Dear design office,

We equip and service power-line inspection crews, who sell flights to network operators. They work from small vans, one person to an aircraft. We want a folding octocopter camera drone for looking at poles, insulators and joints, about 2,000 a year. It is a middle-priced product: crews compare prices, but a crash costs them more than the aircraft.

It must carry our camera: 1 kg, body 70 × 136 × 82 mm, 1/4-20 thread in its base, 12 V. The camera must turn all the way round without winding up, look from 10° above level to straight down, and stay level through 20° of bank. In flight, nothing of the aircraft's undercarriage may show less than 20° above the horizon. Our pack is 22.2 V, 16 Ah, 190 × 75 × 62 mm and 2 kg. Our other equipment clamps to two 12 mm rails, 155 mm apart.

Take-off mass may not pass 11 kg, and within that we want 2.2 kg of further payload besides camera and pack. It should hover for 13 minutes. If one rotor stops, it must still come down under control. It lands on rough verges, so allow for twice its full weight on landing, with both sides touching. It flies in dry weather from −10 to 40 °C.

Tip to tip it may be 1.6 m across. For the van it must go into a space 600 mm long, wide and high, standing on its own feet, without tools and with no loose parts except the pack.

You can count on a general manufacturer's shop: machining, sheet work, casting, moulding in plastics and rubber, extrusions, electronics assembly, finishing, and the usual catalogue suppliers.

Regards,
Equipment purchasing

# The design

**Eight rotors that fit a van shelf**

I size the lift at 11 kg. Eight 381 mm propellers sweep 0.91 m². Carrying 108 N on that area takes about 750 W in an ideal rotor, so at half that efficiency overall I plan for 1,500 W. The pack holds 22.2 × 16 = 355 Wh, and 13 minutes takes 325 Wh.

Each rotor should lift about 2.5 kg at full throttle. That is 230 W ideal, or some 380 W at the shaft, from a bought 500 W motor. If one stops, the other seven still lift about 14 kg in balance; idling its opposite too would leave two rotors against four, or 10 kg.

The rotors could sit in pairs, one above the other, on four arms. With the same propellers that halves the swept area, and the ideal hover power rises to about 1,060 W. The lower motors would also fold inward to about 150 mm from the centre, where the camera's lens needs the room. So I use eight arms in a ring, with the motors on a 1,045 mm circle. The craft spans 1.42 m, and the closest discs pass about 15 mm apart.

The arms rise 8°. Each motor also leans 3° sideways, alternating with its direction of turn, so that part of its thrust adds to the turning moment. At 13.5 N a rotor this gives 13.5 × sin 3° × 0.52 = 0.37 N m.

Folding upward fails on height: the hinge is 425 mm above the ground and the motor 352 mm further out, so the pods would stand near 800 mm. Arms that unplug would be loose parts. The arms therefore hang down, and their pods end 44 mm above the ground. The blades fold back along the arms.

I put each hinge pin 19 mm below the tube's axis. Thrust then shuts the joint: 24.5 N at 352 mm is 8.6 N m, which presses the arm root against its bracket. The red lever on top only has to hold the arm up while its rotor is not lifting. It twists 75°, and a sprung catch clicks behind a ridge.

The brackets are screwed between two plates 38 mm apart, so the arm's moment becomes a push in one plate and a pull in the other, about 230 N each. One thick plate would have to take it in bending.

A blade of about 14 g, with its centre 86 mm out, pulls 1,040 N at the unloaded 8,880 rpm. An M3 screw as the pivot would load the nylon eye to 79 MPa. An 8 mm post on the bell brings that down to 30 MPa. The screw only clamps the cover, and a wave washer gives the friction.

**Legs out of the picture**

Fixed legs would stand in the view to both sides. These swing up 71°, and in level flight the raised skids then lie at least 28° above the camera's horizon.

At 2 g each leg takes 108 N, 178 mm outside its pivot, or 19 N m. A servo on the pivot stalls at 3.2 N m and would be driven backwards. I put a 16 mm crank and a link between them. With the leg down, the crank stands 5° past centre against the gear beam, so the 880 N in the link presses it harder on the stop. The crank runs in bushes in both cheeks, which keeps that load off the servo's shaft.

The link is bowed 6 mm to pass the crank's shaft. Its 4 × 11 mm section sees about 85 MPa, so it is 7075 aluminium. Lifting a leg takes about 0.5 N m at the pivot and less at the servo, which is rated at 1 N m. A tension spring helps, and holds the crank on its stop.

**Camera ahead, pack behind**

The two rails hang from the hub on four rubber dampers. The pack lies 99 mm behind the centre and the camera's pan axis 90 mm ahead, so 2 kg of pack balances about 2.2 kg of camera and gimbal. A further 1.1 kg on the gimbal mount, 60 mm ahead of the centre, moves the balance of an 11 kg craft forward by 6 mm, which the front rotors must carry.

The gimbal uses three hollow direct-drive motors of 0.4 N m. A slip ring lets pan turn without end. Tilt has a bearing on the far side. Roll hangs from its motor alone: camera, cage and tilt motor, about 1.5 kg and 96 mm ahead, put about 1.4 N m on that motor's bearings. The camera slides along a slot for balance. On flat ground, with roll level, the lens as drawn stands 23 mm off the floor at the tilt that brings it lowest, or 15 mm with the camera slid fully forward. How much of that the sag of legs and dampers takes at 2 g has to be worked out before release.

**Laminate, tools and volume**

The hub and frame plates and most of the tubes are phenolic laminate. It is light, cheap to rout and saw, and an insulator near boards and aerials. Carbon is much stiffer and dearer, so only the arm tubes are made of it. In phenolic, a 25 × 1 mm arm tube would see only 18 MPa at full thrust, but its tip would bend about 6 mm. A bought carbon tube of the same size, with 70 GPa along its length, bends about 0.7 mm. The eight add 34 g. Their rivets are set wet with glue, as bare aluminium corrodes against carbon.

Pieces that repeat eight times reach 16,000 a year and pay for tools. The hinge brackets and heat sinks are die-cast; the roots, pods and blades are moulded in glass-filled nylon. The rail clamps are slices of an extrusion. The hub's plates have too many holes and too few copies for a press tool, so they are routed.

**Wires and the order of building**

Each arm's supply and throttle leads run inside its tube, through a silicone bung, to a power board in the hub, with slack for the fold. The picture, CAN bus and encoder cables are screened and kept away from the battery leads.

The lower plate is fitted first with columns, brackets and gear beam. Then come the retracts, rail frame, legs, power board and upper plate. Finished arms are pinned on and plugged in, and after them go the levers, the cover with its avionics, and the gimbal. With the cover off and its lever turned, an arm comes away again with one hinge screw and two plugs.

**Against the brief**

The weight to be lost, the carbon plates and the main fuse named below are not yet in the model that follows. They hold up its release, and so do the open tests, the lens's clearance in a hard landing and the buyer's answer on the view.

- Take-off mass and payload: missed. My budget was 8.8 kg, which would leave 2.2 kg. Adding up pieces and wire, I estimate 9.9 kg, still to be weighed. Only about 1.1 kg of further payload then fits under 11 kg. Hub, arms and gimbal must lose 1.1 kg between them; where has to be worked out, but the arms must not get softer for it.
- Hover of 13 minutes: to be tested. It uses 92 % of the charge, with little left for a cold day. A cold pack gives less, so the handbook must tell crews to keep it in a heated box in the van and to start with it warm. If the test falls short, the craft must lose more than that 1.1 kg or get more efficient propellers.
- One rotor stopped: to be tested.
- Span: met, 1.42 m of the 1.6 m allowed.
- Van space: met. Folded, on its own skids, it is 535 mm wide over the skid cushions, under 500 mm long and about 525 mm high, against 600 mm each way.
- No tools, no loose parts: met. A ring glued on the mast's rod stops its lock at 11 turns, as it would come off its thread at about 15.
- Camera movement: met, by endless pan, 35° up to 120° down and ±25° of roll. When the camera looks to the low side in a 20° bank, 10° above level takes 30° of upward tilt; a limit of 15° would fall 15° short. The loom runs through the tilt motor's hollow shaft, so tilting only twists it, and less at 35° up than at 120° down. The roll motor's bearings are to be tested.
- Clear view: missed. It is 28° at the worst point in level flight, but a 20° bank straight toward that point brings it down to about 8°. Swung higher, the skids would hit the pods, so I ask the buyer: will 8° do in such a bank?
- Camera, pack and rails: met. The cage leaves 150 × 88 mm for the camera's 136 × 82 mm, and has its screw and 12 V. The pack's 75 mm goes between clamps 108 mm apart, about 10 mm below the cranks, and the 12 mm rails lie 155 mm apart.
- Landing at 2 g: to be tested. The leg tube sees 39 MPa and the skid 38 MPa. Landing on one leg doubles both, and a skid that meets a rough verge at one end sees 76 MPa; if it cracks there, its wall must be thicker.
- −10 to 40 °C: to be tested.
- Price: not costed.

The arms' stiffness worries me most. Even with carbon tubes, their nylon roots and the hub's phenolic plates may be too soft for steady control. That has to be tested, and I expect to need carbon plates too before this craft is released to fly. Carbon screens aerials, so where those would then go has to be worked out.

I accept some smaller things. Only friction holds the folded blades. The camera must point forward before the front arms fold. The retract servos stay live with the legs up. Unplugging the pack is the only isolation.

The rotors' supply has no main fuse, because a blown one would drop the craft. A short in the battery lead or the power board could therefore start a fire. That I don't accept: a main fuse at the pack, which carries the 180 A peak and blows only on a dead short, has to be worked out before release. Against a short in an arm, the power board has a 30 A fuse for each, above its 23 A peak, and a blown one stops only one rotor.

design.py (build123d, millimetres) builds the pieces and their assembly, and ends with product, the parts list, where each made piece names the folder of its shop programs. Its other words: bodies: what moves as one, the first standing still; joins: how the copies of a body hold; joints: a tree, each at 0 in the pose drawn; stops: copies that meet at the end of a range; loops: pins that close a linkage; followers: pushed along until they touch; springs: their two ends; order: each copy with the way it comes from, and how far; show: about six seconds of the product at work; limbs: a latch, tab or flap that bends as part of its piece; yearly: how many are made in a year; spec: the ratings, loads, sizes and flows of such a product; drives: what moves each axis; tools: tool points with their payload; balances: it walks, flies, swims or balances; harnesses: wires and cables with their ends, holds and runs, cut to length. Part 1 of 3:

FILE: design.py
"""Folding octocopter with retracting legs and a three-axis camera gimbal. The nose is +x."""

from functools import cache
from math import acos, asin, atan2, cos, degrees, hypot, pi, radians, sin, sqrt, tan

from build123d import *


X, Y, Z = Vector(1, 0, 0), Vector(0, 1, 0), Vector(0, 0, 1)
UP = (Align.CENTER, Align.CENTER, Align.MIN)
DOWN = (Align.CENTER, Align.CENTER, Align.MAX)
CUT = Mode.SUBTRACT
SIDES = (1, -1)


def polar(radius, angle):
    return radius * cos(radians(angle)), radius * sin(radians(angle))


def ring(radius, count, first=0):
    return [polar(radius, first + 360 * k / count) for k in range(count)]


def slope(angle):
    return tan(radians(angle))


# Threads, clearance holes (ISO 273 medium) and draft
PITCH = {2.5: 0.45, 3: 0.5, 4: 0.7, 6: 1, 8: 1.25}
CLEAR, CLOSE_M3, COUNTERSINK_M3 = {2.5: 2.9, 3: 3.4, 4: 4.5}, 3.2, 6.72
DRAFT, BORE_DRAFT, CORE_DRAFT, WINDOW_DRAFT = 1, 0.5, 2, 6
SHOULDER_D, SHOULDER_HOLE, SHOULDER_L, SHOULDER_THREAD = 4, 4.1, 6, 4
WASHER_D, WASHER_BORE, WASHER_T = 9, 4.3, 0.8
THRUST_D, THRUST_BORE = 14, 8.4  # PTFE washers on 8 mm pins
RIVET_D, RIVET_HOLE = 3, 3.1
RUNNING, PRESS, LEAD_IN = 0.05, 0.01, 0.4

# Hub; DECK is the top of the lower plate
ARMS, FIRST_ARM, NOSE_ARMS = 8, -22.5, 2
DECK, PLATE_T, GAP = 422, 2, 38
HUB_D, VALLEY, FINGER = 337.5, 135, 38
WINDOW_R, WINDOW_L, WINDOW_W = 101, 66, 22
COVER_D, COVER_T = 190, 2
OPENING_D = 146  # under the cover
COLUMN_R, COLUMN_D = 89, 6
BELLY, ROOF = DECK - PLATE_T, DECK + GAP + PLATE_T
TOP = ROOF + COVER_T
COLUMNS = ring(COLUMN_R, ARMS, FIRST_ARM)
RIM_COLUMNS = ring(123, 4, 45)
SPARE_D, SPARE_HOLES = 3, [*ring(129.5, 4, 45), (130, 10), (122, -13), *[(x, s * 118) for x in (-42, -66) for s in SIDES]]  # for the owner's masts and aerials
# Grommets in the lower plate: hole, bore and flange
BATTERY_GROMMET, LEAD_GROMMET, GROMMET_FLANGE = (25, 19, 31), (12, 8, 16), 2
BATTERY_WAY, LAMP_WAY, RECEIVER_WAY = (-106, -6), (-52, -70), (102, -22)
TIE_POST = (-89, -15.5)  # the battery lead is tied to it
SOCKET_HATCH = (33, -10)

# Power board
POWER_FLAT, POWER_T, POWER_LIFT, SPACER_D = 58, 2, 10, 6
POWER_SCREWS = [(x * 50, y * 21) for x in SIDES for y in SIDES]
COVER_POSTS, COVER_POST_L = POWER_SCREWS[2:], GAP + PLATE_T - POWER_LIFT - POWER_T
BATTERY_PADS, AWG8_HOLE, LOOM_X, MODULE_SOCKET, SIGNAL_SOCKET_Y = (-30, -6), 4.2, 16, (0, 34), -13
OUTLETS = {"GEAR": (SOCKET_HATCH[0], SOCKET_HATCH[1] + 6), "GIMBAL": (SOCKET_HATCH[0], SOCKET_HATCH[1] - 6)}
VOLTS, ARM_AMPS = 22.2, 8.5  # hovering

# Hinge bracket and lock lever: x from the hub's centre, z from the deck
HINGE_R, HINGE_Z, EAR_R = 180, 3, 5
BRACKET_FACE, BRACKET_HALF, BRACKET_TAIL, BRACKET_WALL = HINGE_R - EAR_R, 17.5, 116, 2
LIP_Z, LIP_T, LIP_RIB_T, LIP_RIB_W = -10, 3, 5, 14  # the folded arm's stop
EAR_IN, EAR_OUT, HINGE_PIN_L, HINGE_PLAY = 11.15, 17, 30, 0.1
BRACKET_SCREWS = [(163, 13), (163, -13), (120, 0)]
LEVER_R, LEVER_TURN, LEVER_H, LEVER_W, LEVER_HEEL, LEVER_NOSE, LEVER_FLOOR = 163, 75, 18, 13, 9.5, 25.4, 3.5
LUG_IN, LUG_OUT, LUG_H, LUG_HALF = 16, 21, 5, 7  # from the lever's axis
PEG_R, PEG_D, PEG_SLOT = 7, 3.8, 4.2
HOOK_W, HOOK_H, ARCH_H, POCKET_W = 21, 7.5, LUG_H + 0.5, 9.2
# The lever's catch is a spring finger whose nub clicks past a ridge on the lug, with about 10 N at the lever's nose
CATCH_X, CATCH_W, CATCH_ROOT, CATCH_TIP, CATCH_T, CATCH_TIP_T = 14.6, 6.8, 15.5, 2.2, 2, 1.5
RIDGE_R, RIDGE_X, NUB_R, CATCH_BITE = 1, LUG_IN + 0.1, 1.4, 0.7
NUB_AT = polar(RIDGE_X - RIDGE_R + CATCH_BITE - NUB_R, -6.5)

# Arm: x along it from the hinge, z square to it
MOTOR_CIRCLE, DIHEDRAL, SIDE_LEAN = 1045, 8, 3
FOLD = 90 + DIHEDRAL
TUBE_D, TUBE_WALL, TUBE_Z, GLUE_GAP = 25, 1, 19, 0.06
ROOT_D, ROOT_L, ROOT_FLOOR, ROOT_RIVET, KNUCKLE_R, KNUCKLE_HALF, KEEL_W = 31, 36, 2, 22, 4.7, 11, 6
BUNG_AT, BUNG_L, BUNG_GRIP, BUNG_SLIT = 26, 10, 0.6, 1.2
BUNG_HOLES = [((2, -6.4), 7), ((-5, -7.6), 2)]  # supply and throttle lead
REACH = round((MOTOR_CIRCLE / 2 - HINGE_R + 43 * sin(radians(DIHEDRAL))) / cos(radians(DIHEDRAL)))  # to the motor's middle, 43 above the hinge

# Pod: origin where the motor's axis crosses the tube's
POD_D, POD_ROOM_D, POD_TOP, POD_BOTTOM = 58, 53, 15.5, -20
NECK_D, NECK_END, NECK_FLOOR, NECK_RIVET = 30, 62, 30, 54
TUBE_L = REACH - NECK_FLOOR - ROOT_FLOOR
LAMP_X, LAMP_D, LAMP_H, TONGUE_W = -35, 14, 8, 22
SHELF_Z, SHELF_T = 3.4, 2
GROMMET_D, GROMMET_WAIST, GROMMET_H, GROMMETS = 9, 6.4, 5.8, ring(20, 4, 45)
GROMMET_SQUEEZED = SHOULDER_L - WASHER_T  # between the motor plate and a washer as wide as its flange
MOTOR_PLATE_D, MOTOR_PLATE_T, MOTOR_PLATE_Z = 50, 3, SHELF_Z + (SHELF_T + GROMMET_SQUEEZED) / 2
MOTOR_Z, MOTOR_SCREWS, MOTOR_LEADS_X, SHAFT_HATCH, LEAD_SLOT = MOTOR_PLATE_Z + MOTOR_PLATE_T, ring(12.5, 4, 45), 15, 10, (10, 5)
ESC_D, ESC_Z, BOARD_T, ESC_SCREWS = 52, -16.5, 1.6, ring(22, 2, 90)
SINK_T, SINK_GAP, FIN_H, FIN_W, FIN_PITCH = 2, 2, 3, 2, 5.5
PAD_T, PAD_SQUEEZED, PAD_X, PAD_SIZE = 1, 0.8, 10, (13, 34)
ESC_POWER_X, ESC_MOTOR_X, ESC_SIGNAL = -12.5, 20.5, (-19.3, 0)  # the wires' holes

# Motor 4114 and folding propeller 15 x 5.2 in
STATOR_D, STATOR_H, STATOR_Z, SLOTS, POLES = 41, 14, 6.5, 24, 22
BELL_D, BELL_TOP, PROP_SEAT, SHAFT_D, BEARING_TUBE_D = 46.4, 27, 29, 4, 13
MOTOR_BEARING, MOTOR_BEARINGS_Z = (4, 9, 4), (1.5, 16.5)
PROP_D, PROP_PITCH, BLADE_PIVOT, BLADE_ROOT_D, BLADE_ROOT_T, SHANK_W = 381, 132, 16, 17, 4.4, 13
PROP_COVER_T, RIB_HALF = 2, (4, 11)
# A blade pulls 1040 N at full speed. It turns on a post of the bell; the screws clamp the cover on the posts, and a wave washer gives the friction
BLADE_POST, BLADE_EYE, BLADE_ROOT_END, WAVE_H, WAVE_T = 8, 8.2, 22.5, 0.6, 0.15
BLADE_STACK = BLADE_ROOT_T + 2 * WASHER_T
POST_TOP, BLADE_THREAD = PROP_SEAT + BLADE_STACK + WAVE_H, 7.5
BLADE_FOLD = round(180 - degrees(atan2(RIB_HALF[1], BLADE_PIVOT - RIB_HALF[0]) + asin(BLADE_ROOT_D / 2 / hypot(RIB_HALF[1], BLADE_PIVOT - RIB_HALF[0]))), 1)
# radius, chord, thickness, share of the full pitch angle, place of the leading edge
BLADE_ROWS = [(30, SHANK_W, 3.4, 0, 6.5), (36, SHANK_W, 3.4, 0, 6.5), (42, 16, 3.6, 0.3, 7.5), (50, 24, 3.7, 0.7, 10), (60, 32, 3.6, 0.95, 12.5), (72, 35, 3.4, 1, 13.5), (88, 34, 3.1, 1, 13.5), (108, 31, 2.8, 1, 12.5),
              (130, 27, 2.4, 1, 11), (152, 23, 2, 1, 9.5), (170, 19.5, 1.7, 1, 8), (182, 16.5, 1.5, 1, 6), (PROP_D / 2, 11, 1.3, 1, 2)]

# Landing gear; the retract is laid out about the leg's pivot, x outward and y up
SKID_L, SKID_D, SKID_WALL, TRACK, TOP_WIDTH, PIVOT_Z = 460, 16, 2, 511, 155, 377
CUSHION_D, CUSHION_L, CUSHION_END, CUSHION_BORE = 24, 32, 4, 15.4
SKID_TUBE_L = SKID_L - 2 * CUSHION_END
LEG_L = hypot((TRACK - TOP_WIDTH) / 2, PIVOT_Z - CUSHION_D / 2)
LEG_ANGLE = -degrees(atan2(PIVOT_Z - CUSHION_D / 2, (TRACK - TOP_WIDTH) / 2))
CLAMP_D, CLAMP_FLOOR, CLAMP_MOUTH, CLAMP_SCREW, CLAMP_LUG_HALF, KEY_X = 31, 17, 48, (40, 19), 6.5, 30
TEE_D, TEE_L, TEE_SOCKET_D, TEE_FLOOR, TEE_MOUTH, TEE_SCREW, TEE_LUG_HALF = 21, 42, 30, 16, 44, (18.5, 38), 5
TEE_BOLT, TEE_BOSS, TEE_WASHER = 26, 16.5, (2.7, 6, 0.5)  # a bolt through tee and leg keeps the skid from turning
LEG_TUBE_L = LEG_L - CLAMP_FLOOR - TEE_FLOOR
BEAM_L, BEAM_W, BEAM_H, BEAM_WEB, BEAM_FLANGE, BEAM_SIDE_Z = 186, 36, 12, 3.5, 4.5, 8
BEAM_SCREWS = [(x * 8, y) for x in SIDES for y in (-68, -30, 30, 68)]
CHEEK_T, CHEEK_TOP, CHEEK_IN = 3, BELLY - PIVOT_Z, -75
CHEEK_OUT = BEAM_W / 2 + CHEEK_T
CHEEK_SCREWS = [(x, CHEEK_TOP - BEAM_SIDE_Z) for x in (-66, -29, 8)]
SLEEVE_D = 8
HORN, HORN_ANGLE, HORN_T, CRANK, EYE_D, CRANK_TURN, OVER_CENTRE = 26, 55, 8, 16, 13, 150, 5
LINK, LINK_T, LINK_W, LINK_BOW = 35.5, 4, 11, 6  # bowed round the crank's shaft
PIN_D, PIN_L, PIN_M, PIN_THREAD = 8, 5, 6, 6
HORN_PIN = polar(HORN, HORN_ANGLE)
LINK_LEAN = -degrees(asin(CRANK * sin(radians(OVER_CENTRE)) / LINK))
CRANK_PIN = tuple(a - b for a, b in zip(HORN_PIN, polar(LINK, LINK_LEAN)))
CRANK_AXIS = tuple(a - b for a, b in zip(CRANK_PIN, polar(CRANK, OVER_CENTRE)))
CRANK_FACE = HORN_T / 2 + LINK_T + 2 * WASHER_T
CRANK_T, CRANK_HUB_D, CRANK_SINK, CRANK_SINK_D, BUSH_D = 6, 10, 3.2, 6, 12
CRANK_SHAFT = CRANK_FACE + CHEEK_OUT
SERVO_L, SERVO_W, SERVO_UP, SERVO_DOWN, SERVO_MID, SERVO_EAR_T, SERVO_COLLAR = 40.4, 20, 10, 26.7, -10.1, 2.5, 11.6
SPLINE_D, SPLINE_TOP, SPLINE_GRIP, SERVO_SPACER = 5.9, 15.4, 3.6, 10  # 25-tooth servo spline
SPLINE_TEETH, SPLINE_ROOT, SPLINE_SEAT = 25, 5.4, 5.5
SERVO_SCREWS = [(SERVO_MID + x * 24.75, y * 5) for x in SIDES for y in SIDES]  # standard servo, 49.5 x 10
SERVO_FACE = CHEEK_OUT + SERVO_SPACER + SERVO_EAR_T
CRANK_H = SERVO_FACE - SPLINE_TOP + SPLINE_GRIP - CRANK_FACE
SPRING_FREE, SPRING_L, SPRING_D, SPRING_WIRE, SPRING_PLANE = 58.5, 70, 8, 1.3, 30  # 30 N holds the crank on its stop; 9 N is left with the leg up
POST_D, POST_TIP_D, POST_TIP_L, POST_NECK, POST_GROOVE, POST_END = 8, 5, 8, 3.5, 2, 33  # the tip passes the spring's eye
HOOK_REACH = (POST_NECK + SPRING_WIRE) / 2  # each hook goes round its post
COLLAR_AT, COLLAR_SCREW, COLLAR_L, POST_X = 64, 20, 20, 8.7
SPRING_LOW = polar(hypot(COLLAR_AT, COLLAR_SCREW), LEG_ANGLE + degrees(atan2(COLLAR_SCREW, COLLAR_AT)))
SPRING_HIGH = (POST_X, SPRING_LOW[1] + sqrt((SPRING_L - 2 * HOOK_REACH) ** 2 - (SPRING_LOW[0] - POST_X) ** 2))
GEAR_BOARD_AT, GEAR_BOARD, GEAR_BOARD_LIFT, GEAR_CASE_H, GEAR_CASE_WALL = (-43, 23), (56, 29), 3, 15, 1.5
GEAR_BOARD_SCREWS = [(x * 23.5, 0) for x in SIDES]
GEAR_PLUGS_Y, GEAR_PLUG_PITCH = -10, 13

# Payload rails: 12 mm tubes at 155 mm centres
RAIL_D, RAIL_Z, RAIL_HALF = 12, 305, 160  # the rails end short of the folded arms
CLIP_L, CLIP_WALL, CLIP_HALF, CLIP_SLIT, CLIP_SCREW, CLIP_TIP = 17, 2, 4.5, 1.5, 18.5, 5
DAMPER_X, DAMPER_D, DAMPER_H = 88, 15, 15
HANGER_FOOT = RAIL_Z - CLIP_HALF - DAMPER_H
HANGER_H, HANGER_W, HANGER_WALL, HANGER_BAR, HANGER_SCREWS = BELLY - HANGER_FOOT, 14, 3, 4.5, (-44, -22)
BLOCK_L, BLOCK_W, BLOCK_H, BLOCK_OUT, BLOCK_TOP, BLOCK_SCREWS = 20, 30, 25, 9, 10, (0, 14)
CROSS_L = TOP_WIDTH - RAIL_D - 1
SHELF_W, CLIP_Y = 134, TOP_WIDTH / 2 - CLIP_SCREW
TRAY_X, TRAY_L, TRAY_CLIPS = -88, 140, (-58, 58)
BATTERY, BATTERY_X, BATTERY_PAD_T, LEAD_Y, LEAD_LOOP, LEAD_REACH = (190, 75, 62), -99, 2, 9, 14, 30
STRAP_W, STRAP_T, STRAPS = 20, 1.2, (-35, 35)
TRAY_Z = RAIL_Z - CLIP_HALF - PLATE_T  # it hangs under its clamps, and the retracts' cranks swing clear of the pack
BATTERY_Z = TRAY_Z + PLATE_T + BATTERY_PAD_T

# Gimbal: origin where its three axes cross, x along the lens
PAN_X, GIMBAL_Z, PAN = 90, 100, -124
MOUNT_T, MOUNT_CLIPS = 3, (-30, 30)
MOUNT_Z = RAIL_Z - CLIP_HALF - MOUNT_T
GM_D, GM_H, GM_BORE, GM_CASE, GM_SCREWS = 60, 28, 13, 11, ring(15, 4, 45)
SEAT_L, SEAT_W, SEAT_T, SEAT_SCREW, FRAME_T = 64, 35, 6, 11, 2.5
YOKE_HALF, YOKE_BACK, YOKE_W = 100, 76, 18
CAGE_W, CAGE_H, CAGE_L, CAGE_SCREW = 162, 88, 60, 20
CAGE_NEAR = GM_H - YOKE_HALF
CAGE_FAR, CAGE_MID = CAGE_NEAR + CAGE_W, CAGE_NEAR + CAGE_W / 2
PAN_SEAT_Z = MOUNT_Z - GM_H - GIMBAL_Z
PAN_ARM_X, PAN_ARM_Z, PAN_ARM_W = -YOKE_BACK - GM_H - 1.5 * SEAT_T, PAN_SEAT_Z - SEAT_T / 2, 22
PAN_KNEES = [Vector(PAN_ARM_X, 70), Vector(-42, PAN_ARM_Z)]
GIMBAL_BOX, GIMBAL_BOX_SCREW = (46, SEAT_L, 14), 16
IDLER = (8, 16, 5)  # bearing 688
RING_L, RING_SHAFT, RING_STUB, COUPLING_GRIP = 22, 6, 5, 0.3  # slip ring
CAMERA, CAMERA_X, TRIPOD_D = (70, 136, 82), -5, 6.35  # 1/4-20 UNC tripod thread

# Mast and avionics
MAST_X, MAST_PIVOT, FOOT_T, FOOT_BOSS, FOOT_R, FOOT_SLOT = -5, 12, 3, (17, 6), 15, 2
FOOT_SCREWS = ring(FOOT_R, 4, 45)
FORK_D, FORK_FLATS, FORK_TOP, FORK_SLOT, FORK_FLOOR, MAST_PIN = 11 - 2 * RUNNING, 9, 17, 4, FOOT_BOSS[1], (3, 10)
SOCKET_M, SOCKET_BASE, SOCKET_TOP, SOCKET_FLOOR, MAST_TONGUE_END = 8, 7.5, 26, 13, -4  # from the pivot
# The lock is a cone that screws down the socket, over the fork and onto the foot's boss: the mast then stands square
LOCK_D, LOCK_TIP_D, LOCK_BORE, LOCK_WAIST, LOCK_TOP = 15, 9, 11, 12, 30
LOCK_TURN = 11 * 360  # clear of the fork; a ring on the rod stops it there, before it leaves its thread
MAST_STOP_L, MAST_STOP_Z = 4, LOCK_TOP + LOCK_TURN / 360 * PITCH[SOCKET_M]  # from the pivot
LOCK_FOOT = FOOT_BOSS[1] - MAST_PIVOT
ROD_D, ROD_L, DISC_D, DISC_T, MAST_FOLD = 4, 93, 32, 2, 81
DISC_Z = TOP + MAST_PIVOT + SOCKET_FLOOR + ROD_L
CONTROLLER, CONTROLLER_X = (39, 54, 14.9), 45
INERTIAL, INERTIAL_X = (41.3, 30.5, 26.3), -48
COMPASS_D, COMPASS_H = 62, 14.3
POWER_MODULE, POWER_MODULE_Y = (39.5, 27.6, 9.8), 118
STATUS_LAMP, RECEIVER, VIDEO, BELLY_BOX = (30, 30, 7.9), (36, 24, 12), (36, 28, 22), (82, 62)


# ---------------------------------------------------------------- features that many pieces share

def hole(at, along, d, depth, kind="drill"):
    """A hole of a drill jig: drill, sunk (for a countersunk M3), ream, tap (through) or blind (tapped)."""
    return {"at": Vector(at), "along": Vector(along), "d": d, "depth": depth, "kind": kind}


def bore(holes):
    """Cuts the holes out of the piece that is being built."""
    for h in holes:
        with Locations(Plane(h["at"], z_dir=h["along"])):
            Cylinder(h["d"] / 2, h["depth"], align=UP, mode=CUT)
            if h["kind"] == "sunk":
                Cone(COUNTERSINK_M3 / 2, 0, COUNTERSINK_M3 / 2, align=UP, mode=CUT)
            if h["kind"] == "blind":
                core, deep = (h["d"] - PITCH[h["d"]]) / 2, h["depth"] + 3 * PITCH[h["d"]]
                Cylinder(core, deep, align=UP, mode=CUT)
                with Locations((0, 0, deep)):
                    Cone(core, 0, core * slope(31), align=UP, mode=CUT)


def outline(points, radius=0, plane=Plane.XY):
    """A closed outline through points, with rounded corners."""
    with BuildSketch(plane) as sketch:
        with BuildLine():
            Polyline(*points, close=True)
        make_face()
        if radius:
            fillet(sketch.vertices(), radius)
    return sketch.sketch


def core_pin(start, along, d, length, draft):
    """The room that a tapered core leaves: d across at its tip, wider toward the mouth."""
    with BuildPart(Plane(start, z_dir=along)) as pin:
        Cone(d / 2, d / 2 + length * slope(draft), length, align=UP)
    return pin.part


def band(points, width, radius):
    """A strip of even width along a bent line."""
    points = [Vector(p) for p in points]
    across = [Z.cross(b - a).normalized() for a, b in zip(points, points[1:])]
    mitres = [(a + b) / (1 + a.dot(b)) * width / 2 for a, b in zip(across[:1] + across, across + across[-1:])]
    return outline([p - m for p, m in zip(points, mitres)] + [p + m for p, m in zip(points, mitres)][::-1], radius)


def tube(d, length, holes=(), wall=TUBE_WALL):
    with BuildPart() as part:
        with BuildSketch():
            Circle(d / 2)
            Circle(d / 2 - wall, mode=CUT)
        extrude(amount=length)
        bore(holes)
    return part.part


# ---------------------------------------------------------------- hub

def hub_outline():
    with BuildSketch() as star:
        RegularPolygon(VALLEY, ARMS, major_radius=False, rotation=FIRST_ARM)
        with PolarLocations(HUB_D / 2 - 20, ARMS, FIRST_ARM):
            Rectangle(40, FINGER)
        corners = star.vertices().sort_by_distance((0, 0, 0))
        fillet(corners[:2 * ARMS], 10)
        fillet(star.vertices().sort_by_distance((0, 0, 0))[-2 * ARMS:], 3)
        with PolarLocations(0, ARMS, FIRST_ARM), Locations(*BRACKET_SCREWS):
            Circle(CLEAR[3] / 2, mode=CUT)
        with Locations(*COLUMNS, *RIM_COLUMNS):
            Circle(CLEAR[3] / 2, mode=CUT)
    return star.sketch


def hub_windows():
    with BuildSketch() as window:
        Trapezoid(WINDOW_L, WINDOW_W, 65, rotation=90)
        fillet(window.vertices(), 4)
    with BuildSketch() as windows:
        with PolarLocations(WINDOW_R, ARMS):
            add(window.sketch)
    return windows.sketch


HANGER_TOPS = [(x * (DAMPER_X + dx), y * (TOP_WIDTH / 2 + CLIP_SCREW)) for y in SIDES for x in SIDES for dx in HANGER_SCREWS]


def make_lower_plate():
    with BuildPart() as plate:
        with BuildSketch():
            add(hub_outline())
            with Locations(*BEAM_SCREWS, *POWER_SCREWS, *HANGER_TOPS, TIE_POST):
                Circle(CLEAR[3] / 2, mode=CUT)
            with Locations(SOCKET_HATCH):
                RectangleRounded(20, 28, 4, mode=CUT)
            with Locations(BATTERY_WAY):
                Circle(BATTERY_GROMMET[0] / 2, mode=CUT)
            with Locations(LAMP_WAY, RECEIVER_WAY):
                Circle(LEAD_GROMMET[0] / 2, mode=CUT)
        extrude(amount=PLATE_T)
    return plate.part


def make_upper_plate():
    short = degrees((PEG_SLOT - PEG_D - 0.1) / 2 / PEG_R)
    with BuildSketch() as peg_slot:  # ends the lever's turn
        with BuildLine(mode=Mode.PRIVATE):
            way = CenterArc((LEVER_R, 0), PEG_R, 180 + short, LEVER_TURN - 2 * short)
        SlotArc(way, PEG_SLOT)
    with BuildPart() as plate:
        with BuildSketch():
            add(hub_outline())
            add(hub_windows(), mode=CUT)
            Circle(OPENING_D / 2, mode=CUT)
            with Locations(*SPARE_HOLES):
                Circle(SPARE_D / 2, mode=CUT)
            with PolarLocations(LEVER_R, ARMS, FIRST_ARM):
                Circle(SHOULDER_HOLE / 2, mode=CUT)
            with PolarLocations(0, ARMS, FIRST_ARM):
                add(peg_slot.sketch, mode=CUT)
        extrude(amount=PLATE_T)
    return plate.part


def make_hub_cover():
    with BuildPart() as cover:
        with BuildSketch():
            Circle(COVER_D / 2)
            add(hub_windows(), mode=CUT)
            with Locations(*COLUMNS, *COVER_POSTS):
                Circle(CLEAR[3] / 2, mode=CUT)
            with Locations(*[(MAST_X + x, y) for x, y in FOOT_SCREWS]):
                Circle(CLEAR[2.5] / 2, mode=CUT)
        extrude(amount=COVER_T)
    return cover.part


COLUMN_THREAD = 9


def pillar(length):
    with BuildPart() as column:
        Cylinder(COLUMN_D / 2, length, align=UP)
        bore([hole((0, 0, 0), Z, 3, COLUMN_THREAD, "blind"), hole((0, 0, length), -Z, 3, COLUMN_THREAD, "blind")])
    return column.part


def make_hub_column():
    return pillar(GAP)


def make_cover_post():
    return pillar(COVER_POST_L)


def make_power_board():
    with BuildPart() as board:
        with BuildSketch():
            RegularPolygon(POWER_FLAT, ARMS, major_radius=False, rotation=FIRST_ARM)
            with Locations(*POWER_SCREWS):
                Circle(CLEAR[3] / 2, mode=CUT)
            with Locations(BATTERY_PADS), GridLocations(0, 14, 1, 2):
                Circle(AWG8_HOLE / 2, mode=CUT)
        extrude(amount=POWER_T)
    return board.part


@cache
def bracket_room():
    """The hollow that the core leaves from below, round the screw bosses."""
    half = [(BRACKET_FACE - LIP_T, BRACKET_HALF - 1.6), (158.5, BRACKET_HALF - 1.6), (121, 3.2)]
    with BuildPart() as room:
        extrude(outline(half + [(x, -y) for x, y in half[::-1]], 2), GAP - BRACKET_WALL, dir=Z, taper=CORE_DRAFT)
        with BuildSketch():
            with Locations(*[(x, y * 1.2) for x, y in BRACKET_SCREWS[:2]]):
                SlotOverall(11.2, 6, rotation=90)
            with Locations((BRACKET_SCREWS[2][0] - 1, 0)):
                Circle(5.5)
            with Locations((BRACKET_FACE, 0)):
                RectangleRounded(2 * LIP_RIB_T, LIP_RIB_W, 1.5)
        extrude(amount=GAP, taper=-CORE_DRAFT, mode=CUT)
        add(core_pin((LEVER_R, 0, GAP - 5), Z, 7, 5, 10), mode=CUT)  # boss of the lever's screw
    return room.part


def bracket_windows():
    """The cable's way: in at the front, out at either side. Each with the way that its slide draws."""
    planes = [(Plane((BRACKET_FACE - 7, 0, 18), Y, X), 17, 22), *[(Plane((140, s * 1, 18), X, Y * s), 24, 22) for s in SIDES]]
    windows, reach = [], 17
    flare = reach * slope(WINDOW_DRAFT)
    for plane, wide, high in planes:
        with BuildPart() as window:
            with BuildSketch(plane.offset(reach)):
                RectangleRounded(wide + 2 * flare, high + 2 * flare, 5 + flare)
            extrude(amount=-reach, taper=WINDOW_DRAFT)
        windows.append((window.part, plane.z_dir))
    return windows


@cache
def bracket_casting():
    parting = Plane.XY.offset(HINGE_Z)
    half = [(BRACKET_FACE, BRACKET_HALF), (158, BRACKET_HALF), (BRACKET_TAIL, 3.2)]
    plan = outline(half + [(x, -y) for x, y in half[::-1]], 2, parting)
    with BuildPart() as ears:
        with BuildSketch(parting):
            with Locations(*[(HINGE_R, s * (EAR_IN + EAR_OUT) / 2) for s in SIDES]):
                Rectangle(2 * EAR_R + 4, EAR_OUT - EAR_IN)
        extrude(amount=HINGE_Z - LIP_Z, both=True, taper=DRAFT)
        with BuildSketch(Plane((HINGE_R, 0, HINGE_Z), X, -Y)):
            with Locations((-EAR_R, 0)):
                SlotOverall(4 * EAR_R, 2 * EAR_R)
            add(outline([(-2 * EAR_R, 0), (-EAR_R - 0.5, LIP_Z - HINGE_Z), polar(EAR_R, -42), (0, 0)]))  # gussets of the lip
        extrude(amount=BRACKET_HALF, both=True, mode=Mode.INTERSECT)
    with BuildPart() as lip:
        extrude(plan, HINGE_Z - LIP_Z, dir=-Z, taper=DRAFT)
        split(bisect_by=Plane((BRACKET_FACE - LIP_T + 0.1, 0, 0), z_dir=(1, 0, slope(CORE_DRAFT))))
        with BuildSketch(Plane((BRACKET_FACE - LIP_RIB_T + 0.1, 0, 0))):
            RectangleRounded(LIP_RIB_T - 1, LIP_RIB_W - 0.2, 1.4, align=(Align.MIN, Align.CENTER))
        extrude(amount=LIP_Z, taper=CORE_DRAFT)
    with BuildPart() as bracket:
        extrude(plan, GAP - HINGE_Z, dir=Z, taper=DRAFT)
        extrude(plan, HINGE_Z, dir=-Z, taper=DRAFT)
        add([lip.part, ears.part])
        add(bracket_room(), mode=CUT)
        for window, _ in bracket_windows():
            add(window, mode=CUT)
    return bracket.part


BRACKET_HOLES = [*[hole((x, y, z), way, 3, 7, "blind") for x, y in BRACKET_SCREWS for z, way in ((0, Z), (GAP, -Z))],
                 hole((LEVER_R, 0, GAP), -Z, 3, 7, "tap"),
                 hole((HINGE_R, EAR_OUT, HINGE_Z), -Y, SHOULDER_HOLE, HINGE_PIN_L - HINGE_PLAY), hole((HINGE_R, -EAR_OUT, HINGE_Z), Y, 3, 6, "tap")]  # the pin's shoulder seats in the far ear


def make_hinge_bracket():
    with BuildPart() as bracket:
        add(bracket_casting())
        bore(BRACKET_HOLES)
    return bracket.part


def lever_arch():
    """Passes over the root's lug and the plate's screws; its outer face is the hook."""
    with BuildPart() as arch:
        revolve(outline([(9.6, 0), (LUG_OUT + 0.1, 0), (LUG_OUT + 0.04, ARCH_H), (10, ARCH_H)], plane=Plane.XZ), Axis.Z)
        split(bisect_by=Plane.YZ)
    return arch.part


def catch_face(z):
    return CATCH_X - abs(z - ARCH_H) * slope(CORE_DRAFT)


def catch_back(z):
    tip, root = catch_face(CATCH_TIP) - CATCH_TIP_T, catch_face(CATCH_ROOT) - CATCH_T
    return tip + (root - tip) * (z - CATCH_TIP) / (CATCH_ROOT - CATCH_TIP)


def catch_room():
    """The pocket behind the catch and the slits beside it, cored from below."""
    side = [(0, 0), (CATCH_X, 0), *[(catch_face(z), z) for z in (ARCH_H, CATCH_ROOT)], *[(catch_back(z), z) for z in (CATCH_ROOT, LEVER_H)], (0, LEVER_H)]
    with BuildPart() as room:
        with BuildSketch(Plane((6, 0, 0))):
            RectangleRounded(CATCH_X, POCKET_W + 0.6, 1.5, align=(Align.MIN, Align.CENTER))
        extrude(amount=LEVER_H, taper=DRAFT)
        extrude(outline(side, plane=Plane.XZ), POCKET_W, both=True, mode=Mode.INTERSECT)
    return room.part


def make_lock_lever():
    def plan(z, nose):
        less = z * slope(DRAFT)
        half = [(less - LEVER_HEEL, LEVER_W / 2 - less), (LEVER_NOSE - less, nose / 2 - less)]
        return outline([(x, -y) for x, y in half] + half[::-1], 5.5 - less, Plane.XY.offset(z))

    with BuildPart() as catch:
        with Locations((*NUB_AT, CATCH_TIP)):
            Cone(NUB_R - 0.05, NUB_R, ARCH_H - CATCH_TIP, align=UP)
        split(bisect_by=Plane.YZ.offset(CATCH_X - 1))
        extrude(outline([*[(catch_face(z), z) for z in (CATCH_TIP, ARCH_H, CATCH_ROOT)], *[(catch_back(z), z) for z in (CATCH_ROOT, CATCH_TIP)]], plane=Plane.XZ), CATCH_W / 2, both=True)
        half = CATCH_W / 2
        extrude(outline([(half - 0.25, 0), (half, CATCH_ROOT), (-half, CATCH_ROOT), (0.25 - half, 0)], plane=Plane.YZ), LEVER_NOSE, dir=X, mode=Mode.INTERSECT)
    with BuildPart() as lever:
        loft([plan(0, HOOK_W), plan(HOOK_H, HOOK_W), plan(LEVER_H - 3, LEVER_W), plan(LEVER_H, LEVER_W)], ruled=True)
        add([lever_arch(), catch_room()], mode=CUT)
        with BuildSketch(Plane((-1.3, 0, LEVER_H))):
            RectangleRounded(12.2, WASHER_D + 0.6, 3.5)
        extrude(amount=LEVER_FLOOR - LEVER_H, taper=BORE_DRAFT, mode=CUT)
        with BuildSketch(Plane((catch_face(LEVER_H), 0, LEVER_H))) as pocket:
            Rectangle(4.4, POCKET_W, align=(Align.MIN, Align.CENTER))
            fillet(pocket.vertices().group_by(Axis.X)[-1], 1.2)
        extrude(amount=ARCH_H - LEVER_H, taper=CORE_DRAFT, mode=CUT)
        with BuildSketch(Plane((21.4, 0, LEVER_H))):
            RectangleRounded(3.8, 7.6, 1.7)
        extrude(amount=HOOK_H - LEVER_H, taper=DRAFT, mode=CUT)
        Cylinder(WASHER_BORE / 2, LEVER_FLOOR, align=UP, mode=CUT)
        with Locations((-PEG_R, 0)):
            Cylinder(PEG_D / 2, PLATE_T - 0.3, align=DOWN)
        add(catch.part)
    return lever.part


# ---------------------------------------------------------------- arm

ROOT_BACK = Plane(Vector(-EAR_R, 0, 0).rotate(Axis.Y, DIHEDRAL), z_dir=X.rotate(Axis.Y, DIHEDRAL - DRAFT))  # lies on the bracket's face


def root_socket():
    with BuildPart() as socket:
        add(core_pin((ROOT_FLOOR, 0, TUBE_Z), X, TUBE_D + GLUE_GAP, ROOT_L, BORE_DRAFT))
        add(core_pin((-EAR_R, 0, TUBE_Z), X, TUBE_D - 2, 2 * EAR_R, DRAFT))
        extrude(outline([(-1.8, -2.6), (1.8, -2.6), (5.8, 3.4), (-5.8, 3.4)], 1, Plane.YZ.offset(ROOT_L + 1)), ROOT_L - 3.3, dir=-X, taper=DRAFT)  # cores the keel out
    return socket.part


@cache
def root_moulding():
    lever = Vector(LEVER_R - HINGE_R, 0, ROOF - DECK - HINGE_Z)
    with BuildPart() as lug:  # drawn level, as the lever's hook meets it
        with BuildSketch(Plane(lever + Z * LUG_H)) as plan:
            Circle(LUG_OUT)
            add(outline([(LUG_IN, 0), (LUG_IN + 0.2, -LUG_HALF), (LUG_OUT + 1, -LUG_HALF), (LUG_OUT + 1, LUG_HALF), (LUG_IN + 0.2, LUG_HALF)]), mode=Mode.INTERSECT)
            fillet(plan.vertices().filter_by(lambda v: abs(v.Y) > 1), 1)  # lead-in for the hook
            with Locations((RIDGE_X, 0)):
                Circle(RIDGE_R)
        extrude(amount=-LUG_H - 6)
    keel = [(0, 0.2 - KNUCKLE_R), *[(x, -EAR_R - x * slope(DRAFT)) for x in (4, ROOT_L + 1)], (ROOT_L + 1, 5), (0, 5)]
    toe = Vector(KEEL_W / 2 - 0.6, -TUBE_Z - KNUCKLE_R)
    flank = [(toe.X, toe.Y), polar(ROOT_D / 2, degrees(atan2(toe.Y, toe.X) + acos(ROOT_D / 2 / toe.length)))]
    with BuildPart() as root:
        with BuildSketch(Plane((-2 * EAR_R, 0, TUBE_Z), Y, X)):  # the barrel blends into flat flanks, which run down to the keel
            with BuildLine():
                flanks = Polyline(*[(-y, z) for y, z in flank[::-1]], *flank)
                ThreePointArc(flanks @ 0, (0, ROOT_D / 2), flanks @ 1)
            make_face()
        extrude(amount=ROOT_L + 3 * EAR_R)
        extrude(outline([(3, -6), (0.5, 0), (2, 7), (-12, 6), (-12, -6)], plane=Plane.XZ), ROOT_D, both=True, mode=CUT)  # the flanks end at the knuckle
        with Locations(Plane((-2 * EAR_R, 0, TUBE_Z), Z, X)):
            Cylinder(ROOT_D / 2, 3 * EAR_R, align=UP)
        with BuildSketch(Plane.XZ):
            Circle(KNUCKLE_R)
            add(outline([(-1, 0), (2.8, 0), (6, 11), (2.2, 11)]))
        extrude(amount=KNUCKLE_HALF, both=True, taper=DRAFT)
        extrude(outline(keel, plane=Plane.XZ), KEEL_W / 2, both=True)
        add(lug.part.rotate(Axis.Y, DIHEDRAL))
        split(bisect_by=ROOT_BACK)
        split(bisect_by=Plane.YZ.offset(ROOT_L), keep=Keep.BOTTOM)
        add(root_socket(), mode=CUT)
        for s in SIDES:
            add(core_pin((0, 0, 0), Y * s, 3.3, KNUCKLE_HALF, DRAFT), mode=CUT)
    return root.part


ROOT_HOLES = [hole((0, -KNUCKLE_HALF, 0), Y, SHOULDER_HOLE, 2 * KNUCKLE_HALF + 1),
              *[hole((ROOT_RIVET, s * ROOT_D / 2, TUBE_Z), Y * -s, RIVET_HOLE, 6) for s in SIDES]]


def make_arm_root():
    with BuildPart() as root:
        add(root_moulding())
        bore(ROOT_HOLES)
    return root.part


def arm_tube_holes(hand):
    """Rivet holes; those of the pod are turned by the motor's sideways lean."""
    places = [(ROOT_RIVET - ROOT_FLOOR, 0), (REACH - NECK_RIVET - ROOT_FLOOR, 90 + hand * SIDE_LEAN)]
    return [hole((*polar(TUBE_D / 2, turn + half), z), (*polar(-1, turn + half), 0), RIVET_HOLE, 4) for z, turn in places for half in (0, 180)]


def make_arm_tube_ccw():
    return tube(TUBE_D, TUBE_L, arm_tube_holes(1))


def make_arm_tube_cw():
    return tube(TUBE_D, TUBE_L, arm_tube_holes(-1))


def make_cable_bung():
    """Grips the arm's leads, which are pushed in through its slits; it sits behind the root's rivets."""
    r = TUBE_D / 2 - TUBE_WALL
    with BuildPart() as bung:
        Cone(r + BUNG_GRIP / 2, r, BUNG_L, align=UP)
        with BuildSketch():
            for (x, y), d in BUNG_HOLES:
                with Locations((x, y)):
                    Circle(d / 2)
                    Rectangle(r, BUNG_SLIT, degrees(atan2(y, x)), align=(Align.MIN, Align.CENTER))
        extrude(amount=BUNG_L, mode=CUT)
    return bung.part


def pod_outline(d, z=0):
    """A disc with the tongue that carries the lamp; smaller discs have the tongue narrower by as much."""
    with BuildSketch(Plane.XY.offset(z)) as plan:
        Circle(d / 2)
        with Locations((LAMP_X / 2, 0)):
            SlotCenterToCenter(-LAMP_X, TONGUE_W + d - POD_D + 1)
        fillet(plan.vertices().filter_by(lambda v: LAMP_X + 1 < v.X < -1), 4 + (POD_D - d) / 2)
    return plan.sketch


@cache
def pod_rooms():
    """The motor's well above the shelf, and the controller's room below it."""
    with BuildPart() as room:
        loft([pod_outline(POD_ROOM_D + 0.8, POD_BOTTOM - 1), pod_outline(POD_ROOM_D, SHELF_Z)], ruled=True)
        neck = [(-NECK_END, ESC_Z + BOARD_T + 0.4), (-POD_ROOM_D / 2 + 1, ESC_Z + BOARD_T + 0.4), (-POD_ROOM_D / 2 + 1.4, SHELF_Z + 1), (-NECK_END, SHELF_Z + 1)]
        extrude(outline(neck, plane=Plane.XZ), POD_D, both=True, mode=CUT)
        with BuildSketch(Plane.XY.offset(SHELF_Z + 1)):
            with Locations(*ESC_SCREWS):
                Circle(3.1)
            with PolarLocations(POD_ROOM_D / 2, 2, 90):
                Rectangle(6, 2.2)
        extrude(amount=ESC_Z + BOARD_T - SHELF_Z - 1, taper=DRAFT, mode=CUT)  # bosses of the board's screws
        for x, y in ESC_SCREWS:
            add(core_pin((x, y, SHELF_Z), -Z, 2.1, SHELF_Z - ESC_Z, BORE_DRAFT))
        for x, y in GROMMETS:
            add(core_pin((x, y, SHELF_Z + 0.3), -Z, GROMMET_WAIST, 0.3, 45))  # no edge cuts the grommet
    return core_pin((0, 0, SHELF_Z + SHELF_T), Z, POD_ROOM_D, POD_TOP, DRAFT), room.part


def pod_socket():
    with BuildPart() as socket:
        add(core_pin((-NECK_FLOOR, 0, 0), -X, TUBE_D + GLUE_GAP, NECK_END - NECK_FLOOR + 1, BORE_DRAFT))
        with BuildSketch(Plane((-NECK_FLOOR - 1, 0, -4), Y, X)):
            SlotOverall(20, 12)
        extrude(amount=7, taper=3)  # the cable's way
    return socket.part


def make_motor_pod():
    with BuildPart() as pod:
        Cone(POD_D / 2, POD_D / 2 - POD_TOP * slope(DRAFT), POD_TOP, align=UP)
        fillet(pod.edges().sort_by(Axis.Z)[-1], 1)
        extrude(pod_outline(POD_D), POD_BOTTOM, taper=DRAFT)
        with Locations(Plane((-NECK_END, 0, 0), Z, X)):
            Cylinder(NECK_D / 2, NECK_END - NECK_D / 2, align=UP)
        for room in (*pod_rooms(), pod_socket()):
            add(room, mode=CUT)
        with BuildSketch(Plane.XY.offset(SHELF_Z)):
            with Locations(*GROMMETS):
                Circle(GROMMET_WAIST / 2)
            with Locations((6, 0)):
                RectangleRounded(35, 17, 5)  # motor leads and cooling air
        extrude(amount=SHELF_T, mode=CUT)
        bore(POD_RIVETS)
    return pod.part


POD_RIVETS = [hole((-NECK_RIVET, 0, -NECK_D / 2), Z, RIVET_HOLE, NECK_D)]


def make_motor_grommet():
    inner, waist, rim, groove, end = SHOULDER_D / 2, GROMMET_WAIST / 2, GROMMET_D / 2, SHELF_T / 2, GROMMET_H / 2
    half = [(inner, end), (rim - 0.7, end), (rim, end - 0.7), (rim, groove), (waist, groove)]
    with BuildPart() as grommet:
        revolve(outline(half + [(r, -z) for r, z in half[::-1]], plane=Plane.XZ), Axis.Z)
    return grommet.part


MOTOR_PLATE_HOLES = [hole((x, y, MOTOR_PLATE_T), -Z, 3, MOTOR_PLATE_T + 1, "tap") for x, y in GROMMETS] + [hole((x, y, 0), Z, CLEAR[3], MOTOR_PLATE_T + 1, "sunk") for x, y in MOTOR_SCREWS]


def make_motor_plate():
    with BuildPart() as plate:
        with BuildSketch():
            Circle(MOTOR_PLATE_D / 2)
            Circle(SHAFT_HATCH / 2, mode=CUT)
            with Locations((MOTOR_LEADS_X, 0)):
                SlotOverall(*LEAD_SLOT, rotation=90, mode=CUT)
        extrude(amount=MOTOR_PLATE_T)
        bore(MOTOR_PLATE_HOLES)
    return plate.part


def make_speed_controller():
    with BuildPart() as board:
        with BuildSketch():
            add(pod_outline(ESC_D))
            with Locations(*ESC_SCREWS):
                Circle(CLEAR[3] / 2, mode=CUT)
            for x, count, pitch, d in ((ESC_POWER_X, 2, 7.2, 2.4), (ESC_MOTOR_X, 3, 6, 1.7)):  # supply and motor leads
                with Locations((x, 0)), GridLocations(0, pitch, 1, count):
                    Circle(d / 2, mode=CUT)
        extrude(amount=BOARD_T)
    return board.part


def make_heat_sink():
    with BuildPart() as sink:
        extrude(pod_outline(POD_ROOM_D), -SINK_T, taper=CORE_DRAFT)
        with BuildSketch(Plane.XY.offset(-SINK_T)):
            for k in range(-3, 4):
                with Locations((0, k * FIN_PITCH)):
                    SlotOverall(2 * sqrt((ESC_D / 2 - 2) ** 2 - (k * FIN_PITCH) ** 2), FIN_W)
        extrude(amount=-FIN_H, taper=WINDOW_DRAFT)
        with BuildSketch():
            with Locations((PAD_X, 0)):
                RectangleRounded(PAD_SIZE[0] + 1, PAD_SIZE[1] + 1, 2)
        extrude(amount=SINK_GAP - PAD_SQUEEZED, taper=WINDOW_DRAFT)
        for x, y in ESC_SCREWS:
            add(core_pin((x, y, SINK_GAP), -Z, 6.4, SINK_GAP, WINDOW_DRAFT))
            for s in SIDES:
                add(core_pin((x, y, 0), Z * s, CLOSE_M3, SINK_T, WINDOW_DRAFT), mode=CUT)
        add(core_pin((LAMP_X, 0, 0), -Z, LAMP_D + 0.1, SINK_T, WINDOW_DRAFT), mode=CUT)
    return sink.part


def make_thermal_pad():
    with BuildPart() as pad:
        with BuildSketch():
            RectangleRounded(*PAD_SIZE, 2)
        extrude(amount=PAD_T)
    return pad.part


def make_lamp_lens():
    r, wall, deep = LAMP_D / 2, 1.2, LAMP_H
    with BuildPart() as lens:
        with BuildSketch(Plane.XZ) as section:
            add(outline([(0, -deep), (r - 0.2, -deep), (r, 0), (r + 1.5, 0), (r + 1.5, wall), (r - wall, wall), (r - wall - 0.2, wall - deep), (0, wall - deep)]))
            fillet(section.vertices().filter_by(lambda v: v.X > 1 and v.Y < 0.1 - deep), 5)
            fillet(section.vertices().filter_by(lambda v: v.X > 1 and abs(v.Y + deep - wall) < 0.01), 5 - wall)
        revolve(axis=Axis.Z)
    return lens.part


def blade_stations(hand):
    """For each row: the leading and the trailing edge as points from the pivot, the thickness, and the share of the full pitch angle. The faces between are the blade."""
    for radius, chord, thick, share, lead in BLADE_ROWS:
        rise = share * PROP_PITCH / (2 * pi * radius)
        yield *[Vector(radius - BLADE_PIVOT, hand * y, y * rise) for y in (lead, lead - chord)], thick, share


def blade(hand):
    """hand 1 turns anticlockwise seen from above. The trailing edge keeps a land of 0.7."""
    profile = [(0.03, 0.45), (0.12, 0.8), (0.3, 1), (0.55, 0.85), (0.8, 0.45), (1, 0)]  # share of the chord, share of the thickness
    with BuildPart() as part:
        for nose, tail, thick, share in blade_stations(hand):
            upper = 0.5 + 0.35 * share  # round at the shank, flat-bottomed further out
            top, bottom = [[(nose.Y + (tail.Y - nose.Y) * c, nose.Z + (tail.Z - nose.Z) * c + way * (0.35 + (thick - 0.7) * t * full)) for c, t in profile] for way, full in ((1, upper), (-1, 1 - upper))]
            with BuildSketch(Plane.YZ.offset(nose.X)):
                with BuildLine():
                    add(Edge.make_spline([Vector(p) for p in (*top[::-1], (nose.Y, nose.Z), *bottom)], parameters=list(range(2 * len(profile) + 1))))
                    Line(bottom[-1], top[-1])
                make_face()
        loft()
        with BuildSketch():
            with Locations((BLADE_ROOT_END, 0)):
                SlotOverall(BLADE_ROOT_END + BLADE_ROOT_D / 2, BLADE_ROOT_D, align=(Align.MAX, Align.CENTER))
        extrude(amount=BLADE_ROOT_T / 2, both=True)
        Cylinder(BLADE_EYE / 2, BLADE_ROOT_T, mode=CUT)
    return part.part


def make_propeller_blade_ccw():
    return blade(1)


def make_propeller_blade_cw():
    return blade(-1)


PROP_COVER = [(x * px, y * py) for x, y, order in ((1, 1, 1), (-1, 1, -1), (-1, -1, 1), (1, -1, -1)) for px, py in [(23.5, 6.5), (5, 11)][::order]]
PROP_COVER_R, PROP_COVER_EYE = 5, 8


def make_propeller_cover():
    with BuildPart() as cover:
        with BuildSketch():
            add(outline(PROP_COVER, PROP_COVER_R))
            Circle(PROP_COVER_EYE / 2, mode=CUT)
            with PolarLocations(BLADE_PIVOT, 2):
                Circle(CLOSE_M3 / 2, mode=CUT)
        extrude(amount=PROP_COVER_T)
    return cover.part


# ---------------------------------------------------------------- landing gear

BEAM_SECTION = [(s * x, z) for s in SIDES for x, z in [(BEAM_W / 2, 0), (BEAM_W / 2, -BEAM_H), (BEAM_W / 2 - BEAM_FLANGE, -BEAM_H), (BEAM_W / 2 - BEAM_FLANGE, -BEAM_WEB)][::s]]
BEAM_HOLES = [*[hole((x, y, 0), -Z, 3, BEAM_WEB + 1, "tap") for x, y in BEAM_SCREWS],
              *[hole((face * BEAM_W / 2, s * (TOP_WIDTH / 2 + u), -BEAM_SIDE_Z), X * -face, 3, BEAM_FLANGE + 1, "tap") for face in SIDES for s in SIDES for u, _ in CHEEK_SCREWS]]


def make_gear_beam():
    with BuildPart() as beam:
        extrude(outline(BEAM_SECTION, 0.5, Plane.XZ), BEAM_L / 2, both=True)
        bore(BEAM_HOLES)
    return beam.part


def cheek_outline():
    with BuildSketch() as cheek:
        add(outline([(CHEEK_IN, CHEEK_TOP), (CHEEK_IN, 6), (-24, 6), (-9, -10), (9, -10), (25, 0), (25, 12), (15, CHEEK_TOP)], 4))
        Circle(CLEAR[4] / 2, mode=CUT)
        with Locations(*CHEEK_SCREWS):
            Circle(CLEAR[3] / 2, mode=CUT)
        with Locations(CRANK_AXIS):
            Circle(BUSH_D / 2, mode=CUT)
    return cheek.sketch


def make_servo_cheek():
    with BuildPart() as cheek:
        with BuildSketch():
            add(cheek_outline())
            with Locations(CRANK_AXIS), Locations(*SERVO_SCREWS):
                Circle(CLEAR[3] / 2, mode=CUT)
        extrude(amount=CHEEK_T / 2, both=True)
    return cheek.part


def make_front_cheek():
    with BuildPart() as cheek:
        with BuildSketch():
            add(cheek_outline())
            with Locations(SPRING_HIGH):
                Circle(CLEAR[3] / 2, mode=CUT)
            with Locations(GEAR_BOARD_AT), Locations(*GEAR_BOARD_SCREWS):
                Circle(CLEAR[3] / 2, mode=CUT)
        extrude(amount=CHEEK_T / 2, both=True)
    return cheek.part


SLEEVE_THREAD = 9


def make_pivot_sleeve():
    with BuildPart() as sleeve:
        Cylinder((SLEEVE_D - RUNNING) / 2, BEAM_W, align=UP)
        chamfer(sleeve.edges().filter_by(GeomType.CIRCLE), LEAD_IN)
        bore([hole((0, 0, 0), Z, 4, SLEEVE_THREAD, "blind"), hole((0, 0, BEAM_W), -Z, 4, SLEEVE_THREAD, "blind")])
    return sleeve.part


def slit(start, along, out, length, draft):
    """The slit of a clamping socket, which a blade on the core leaves; it opens along the socket and reaches out to one side."""
    half = CLIP_SLIT / 2
    with BuildPart() as gap:
        plane = Plane(start, along, out)
        extrude(outline([(0, -half), (length, -half - length * slope(draft)), (length, half + length * slope(draft)), (0, half)], plane=plane), TUBE_D + 2, dir=out)
    return gap.part


def leg_socket(mouth, inward, deep):
    """Bores a leg tube's socket to size, with a lead-in, in the piece that is being built."""
    bore([hole(mouth, inward, TUBE_D + RUNNING, deep)])
    add(core_pin(Vector(mouth) + inward * LEAD_IN, -inward, TUBE_D + RUNNING, LEAD_IN, 45), mode=CUT)


def leg_clamp_cores():
    deep = CLAMP_MOUTH - CLAMP_FLOOR
    return [core_pin((CLAMP_FLOOR + 0.4, 0, 0), X, TUBE_D - 0.6 - 2 * deep * slope(CORE_DRAFT), deep, CORE_DRAFT), slit((CLAMP_FLOOR + 9, 0, 0), X, Y, deep, CORE_DRAFT)]


HORN_EYE = polar(HORN, HORN_ANGLE - LEG_ANGLE)
KEY_BOSS = CLAMP_D / 2 + 1.5

@cache
def leg_clamp_casting():
    half = BEAM_W / 2 - 0.15
    with BuildPart() as clamp:
        revolve(outline([(11, 0), (CLAMP_FLOOR - 2, CLAMP_D / 2 - 1.5), (CLAMP_FLOOR, CLAMP_D / 2), (CLAMP_MOUTH, CLAMP_D / 2), (CLAMP_MOUTH, 0)]), Axis.X)
        revolve(outline([(0, -half), (6.5, -half), (7.1, 0), (6.5, half), (0, half)], plane=Plane.XZ), Axis.Z)
        extrude(outline([(0, -2.5), (CLAMP_FLOOR, -2.5), (CLAMP_FLOOR, 2.5), (0, 2.5)]), CLAMP_D / 2 - 1.5, both=True, taper=CORE_DRAFT)  # rib from knuckle to socket
        with BuildSketch():
            add(outline([(0, -6), (CLAMP_FLOOR - 1, -12), (CLAMP_FLOOR - 1, 12), (2, 13), (HORN_EYE[0] + 4, HORN_EYE[1] + 4), (HORN_EYE[0] - 5.6, HORN_EYE[1] - 2), (-6, -2)]))
            with Locations(HORN_EYE):
                Circle(EYE_D / 2)
        extrude(amount=HORN_T / 2, both=True, taper=3)
        with BuildSketch():
            with Locations((CLAMP_SCREW[0], CLAMP_SCREW[1] - 4)):
                SlotOverall(17, 9, rotation=90)
        extrude(amount=CLAMP_LUG_HALF, both=True, taper=CORE_DRAFT)
        add(core_pin((KEY_X, 0, KEY_BOSS), -Z, 7, 4, WINDOW_DRAFT))
        for core in (*leg_clamp_cores(), *[core_pin((0, 0, 0), Z * s, 6, half, 2.3) for s in SIDES]):
            add(core, mode=CUT)
    return clamp.part


LEG_CLAMP_HOLES = [hole((0, 0, BEAM_W / 2), -Z, SLEEVE_D, BEAM_W + 1, "ream"), hole((*HORN_EYE, HORN_T / 2), -Z, PIN_M, HORN_T + 2, "tap"),
                   hole((*CLAMP_SCREW, CLAMP_LUG_HALF), -Z, CLEAR[3], CLAMP_LUG_HALF), hole((*CLAMP_SCREW, -CLAMP_LUG_HALF), Z, 3, CLAMP_LUG_HALF, "tap"),
                   hole((KEY_X, 0, KEY_BOSS), -Z, 3, 7, "tap")]


def make_leg_clamp():
    with BuildPart() as clamp:
        add(leg_clamp_casting())
        leg_socket((CLAMP_MOUTH, 0, 0), -X, CLAMP_MOUTH - CLAMP_FLOOR)
        bore(LEG_CLAMP_HOLES)
    return clamp.part


def spline_teeth(play=0):
    return [polar(((SPLINE_ROOT if k % 2 else SPLINE_D) + play) / 2, 180 * k / SPLINE_TEETH) for k in range(2 * SPLINE_TEETH)]


def crank_arm():
    """Either flank of its head lies flat on the beam, as the crank serves the left or the right leg."""
    beam = (CHEEK_TOP - BEAM_H - CRANK_AXIS[1]) / cos(radians(OVER_CENTRE))
    half = [(-EYE_D / 2, CRANK_HUB_D / 2), *[(x, beam - x * slope(OVER_CENTRE)) for x in (CRANK - 5, CRANK + 5.5)]]
    return outline([(x, -y) for x, y in half] + half[::-1], 4.5)


def make_servo_crank():
    with BuildPart() as crank:
        extrude(crank_arm(), CRANK_T)
        with Locations((0, 0, -CRANK_SHAFT)):  # runs in a bush in each cheek
            Cylinder((CRANK_HUB_D - RUNNING) / 2, CRANK_SHAFT + CRANK_H, align=UP)
        extrude(outline(spline_teeth(RUNNING), plane=Plane.XY.offset(CRANK_H)), SPLINE_GRIP - LEAD_IN, dir=-Z, mode=CUT)
        bore([hole((0, 0, CRANK_H), -Z, SPLINE_SEAT, SPLINE_GRIP),
              hole((0, 0, 0), Z, CLEAR[3], CRANK_H), hole((0, 0, -CRANK_SHAFT), Z, CRANK_SINK_D, CRANK_SHAFT + CRANK_SINK), hole((CRANK, 0, 0), Z, PIN_M, CRANK_T, "tap")])
    return crank.part


LINK_HOLES = [hole((x, 0, LINK_T / 2), -Z, PIN_D, LINK_T + 1, "ream") for x in (0, LINK)]


def make_retract_link():
    with BuildPart() as link:
        with BuildSketch() as shape:
            with BuildLine(mode=Mode.PRIVATE):
                bow = ThreePointArc((0, 0), (LINK / 2, -LINK_BOW), (LINK, 0))
            SlotArc(bow, LINK_W)
            with Locations((0, 0), (LINK, 0)):
                Circle(EYE_D / 2)
            fillet(shape.vertices().filter_by(lambda v: abs(bow.distance_to(v) - LINK_W / 2) < 0.01), 3)
        extrude(amount=LINK_T / 2, both=True)
        bore(LINK_HOLES)
    return link.part


LEG_TUBE_HOLES = [hole((0, TUBE_D / 2, KEY_X - CLAMP_FLOOR), -Y, CLOSE_M3, 4),  # takes the key screw's tip
                  hole((TUBE_D / 2, 0, LEG_TUBE_L + TEE_FLOOR - TEE_BOLT), -X, SHOULDER_HOLE, TUBE_D + 1)]


def make_leg_tube():
    return tube(TUBE_D, LEG_TUBE_L, LEG_TUBE_HOLES)


def make_skid_tube():
    return tube(SKID_D, SKID_TUBE_L, wall=SKID_WALL)


def tee_cores():
    """The rooms of the leg and of the skid's two halves, each with the way that its slide draws."""
    deep = TEE_MOUTH - TEE_FLOOR + 1
    with BuildPart() as socket:
        add(core_pin((0, TEE_FLOOR, 0), Y, TUBE_D - 0.8, deep, BORE_DRAFT))
        add(core_pin((0, TEE_D / 2, 0), Y, 18, TEE_FLOOR - TEE_D / 2, 20))
        add(slit((0, TEE_FLOOR + 6, 0), Y, X, deep, BORE_DRAFT))
    return [(socket.part, Y), *[(core_pin((0, 0, 0), X * s, SKID_D + GLUE_GAP, TEE_L / 2 + 1, BORE_DRAFT), X * s) for s in SIDES]]


@cache
def tee_moulding():
    with BuildPart() as tee:
        Cylinder(TEE_D / 2, TEE_L, rotation=(0, 90, 0))
        revolve(outline([(0, 0), (9, 0), (TEE_SOCKET_D / 2, TEE_FLOOR - 1), (TEE_SOCKET_D / 2, TEE_MOUTH), (0, TEE_MOUTH)]), Axis.Y)
        with BuildSketch():
            with Locations((TEE_SCREW[0] - 4, TEE_SCREW[1])):
                SlotOverall(17, 9)
        extrude(amount=TEE_LUG_HALF, both=True, taper=DRAFT)
        for s in SIDES:
            add(core_pin((0, TEE_BOLT, s * TEE_BOSS), Z * -s, 9, 3, WINDOW_DRAFT))
        for core, _ in tee_cores():
            add(core, mode=CUT)
        bore([hole((*TEE_SCREW, -TEE_LUG_HALF), Z, CLEAR[2.5], 2 * TEE_LUG_HALF)])
    return tee.part


TEE_HOLES = [hole((0, TEE_BOLT, TEE_BOSS), -Z, SHOULDER_HOLE, 2 * TEE_BOSS + 1)]


def make_skid_tee():
    with BuildPart() as tee:
        add(tee_moulding())
        leg_socket((0, TEE_MOUTH, 0), -Y, TEE_MOUTH - TEE_FLOOR)
        bore(TEE_HOLES)
    return tee.part


def make_skid_cushion():
    r, bore_r = CUSHION_D / 2, CUSHION_BORE / 2
    skin = [(0, 0), (r - 4, 0), (r - 1.5, 3), (r, 9), (r, 11), (r - 0.7, 12), (r, 13), (r, 19), (r - 0.7, 20), (r, 21), (r, 23), (r - 2.2, CUSHION_L)]
    with BuildPart() as cushion:
        revolve(outline([*skin, (SKID_D / 2, CUSHION_L), (bore_r, CUSHION_L - 1), (bore_r - 0.1, CUSHION_END), (0, CUSHION_END)], plane=Plane.XZ), Axis.Z)
    return cushion.part


def clip_section(d, screw):
    """An extruded ring with a tab."""
    with BuildSketch() as section:
        Circle(d / 2 + CLIP_WALL)
        Rectangle(screw + CLIP_TIP, 2 * CLIP_HALF, align=(Align.MIN, Align.CENTER))
        fillet(section.vertices().filter_by(lambda v: v.X > 1), 1.5)
        Circle((d + RUNNING) / 2, mode=CUT)
    return section.sketch
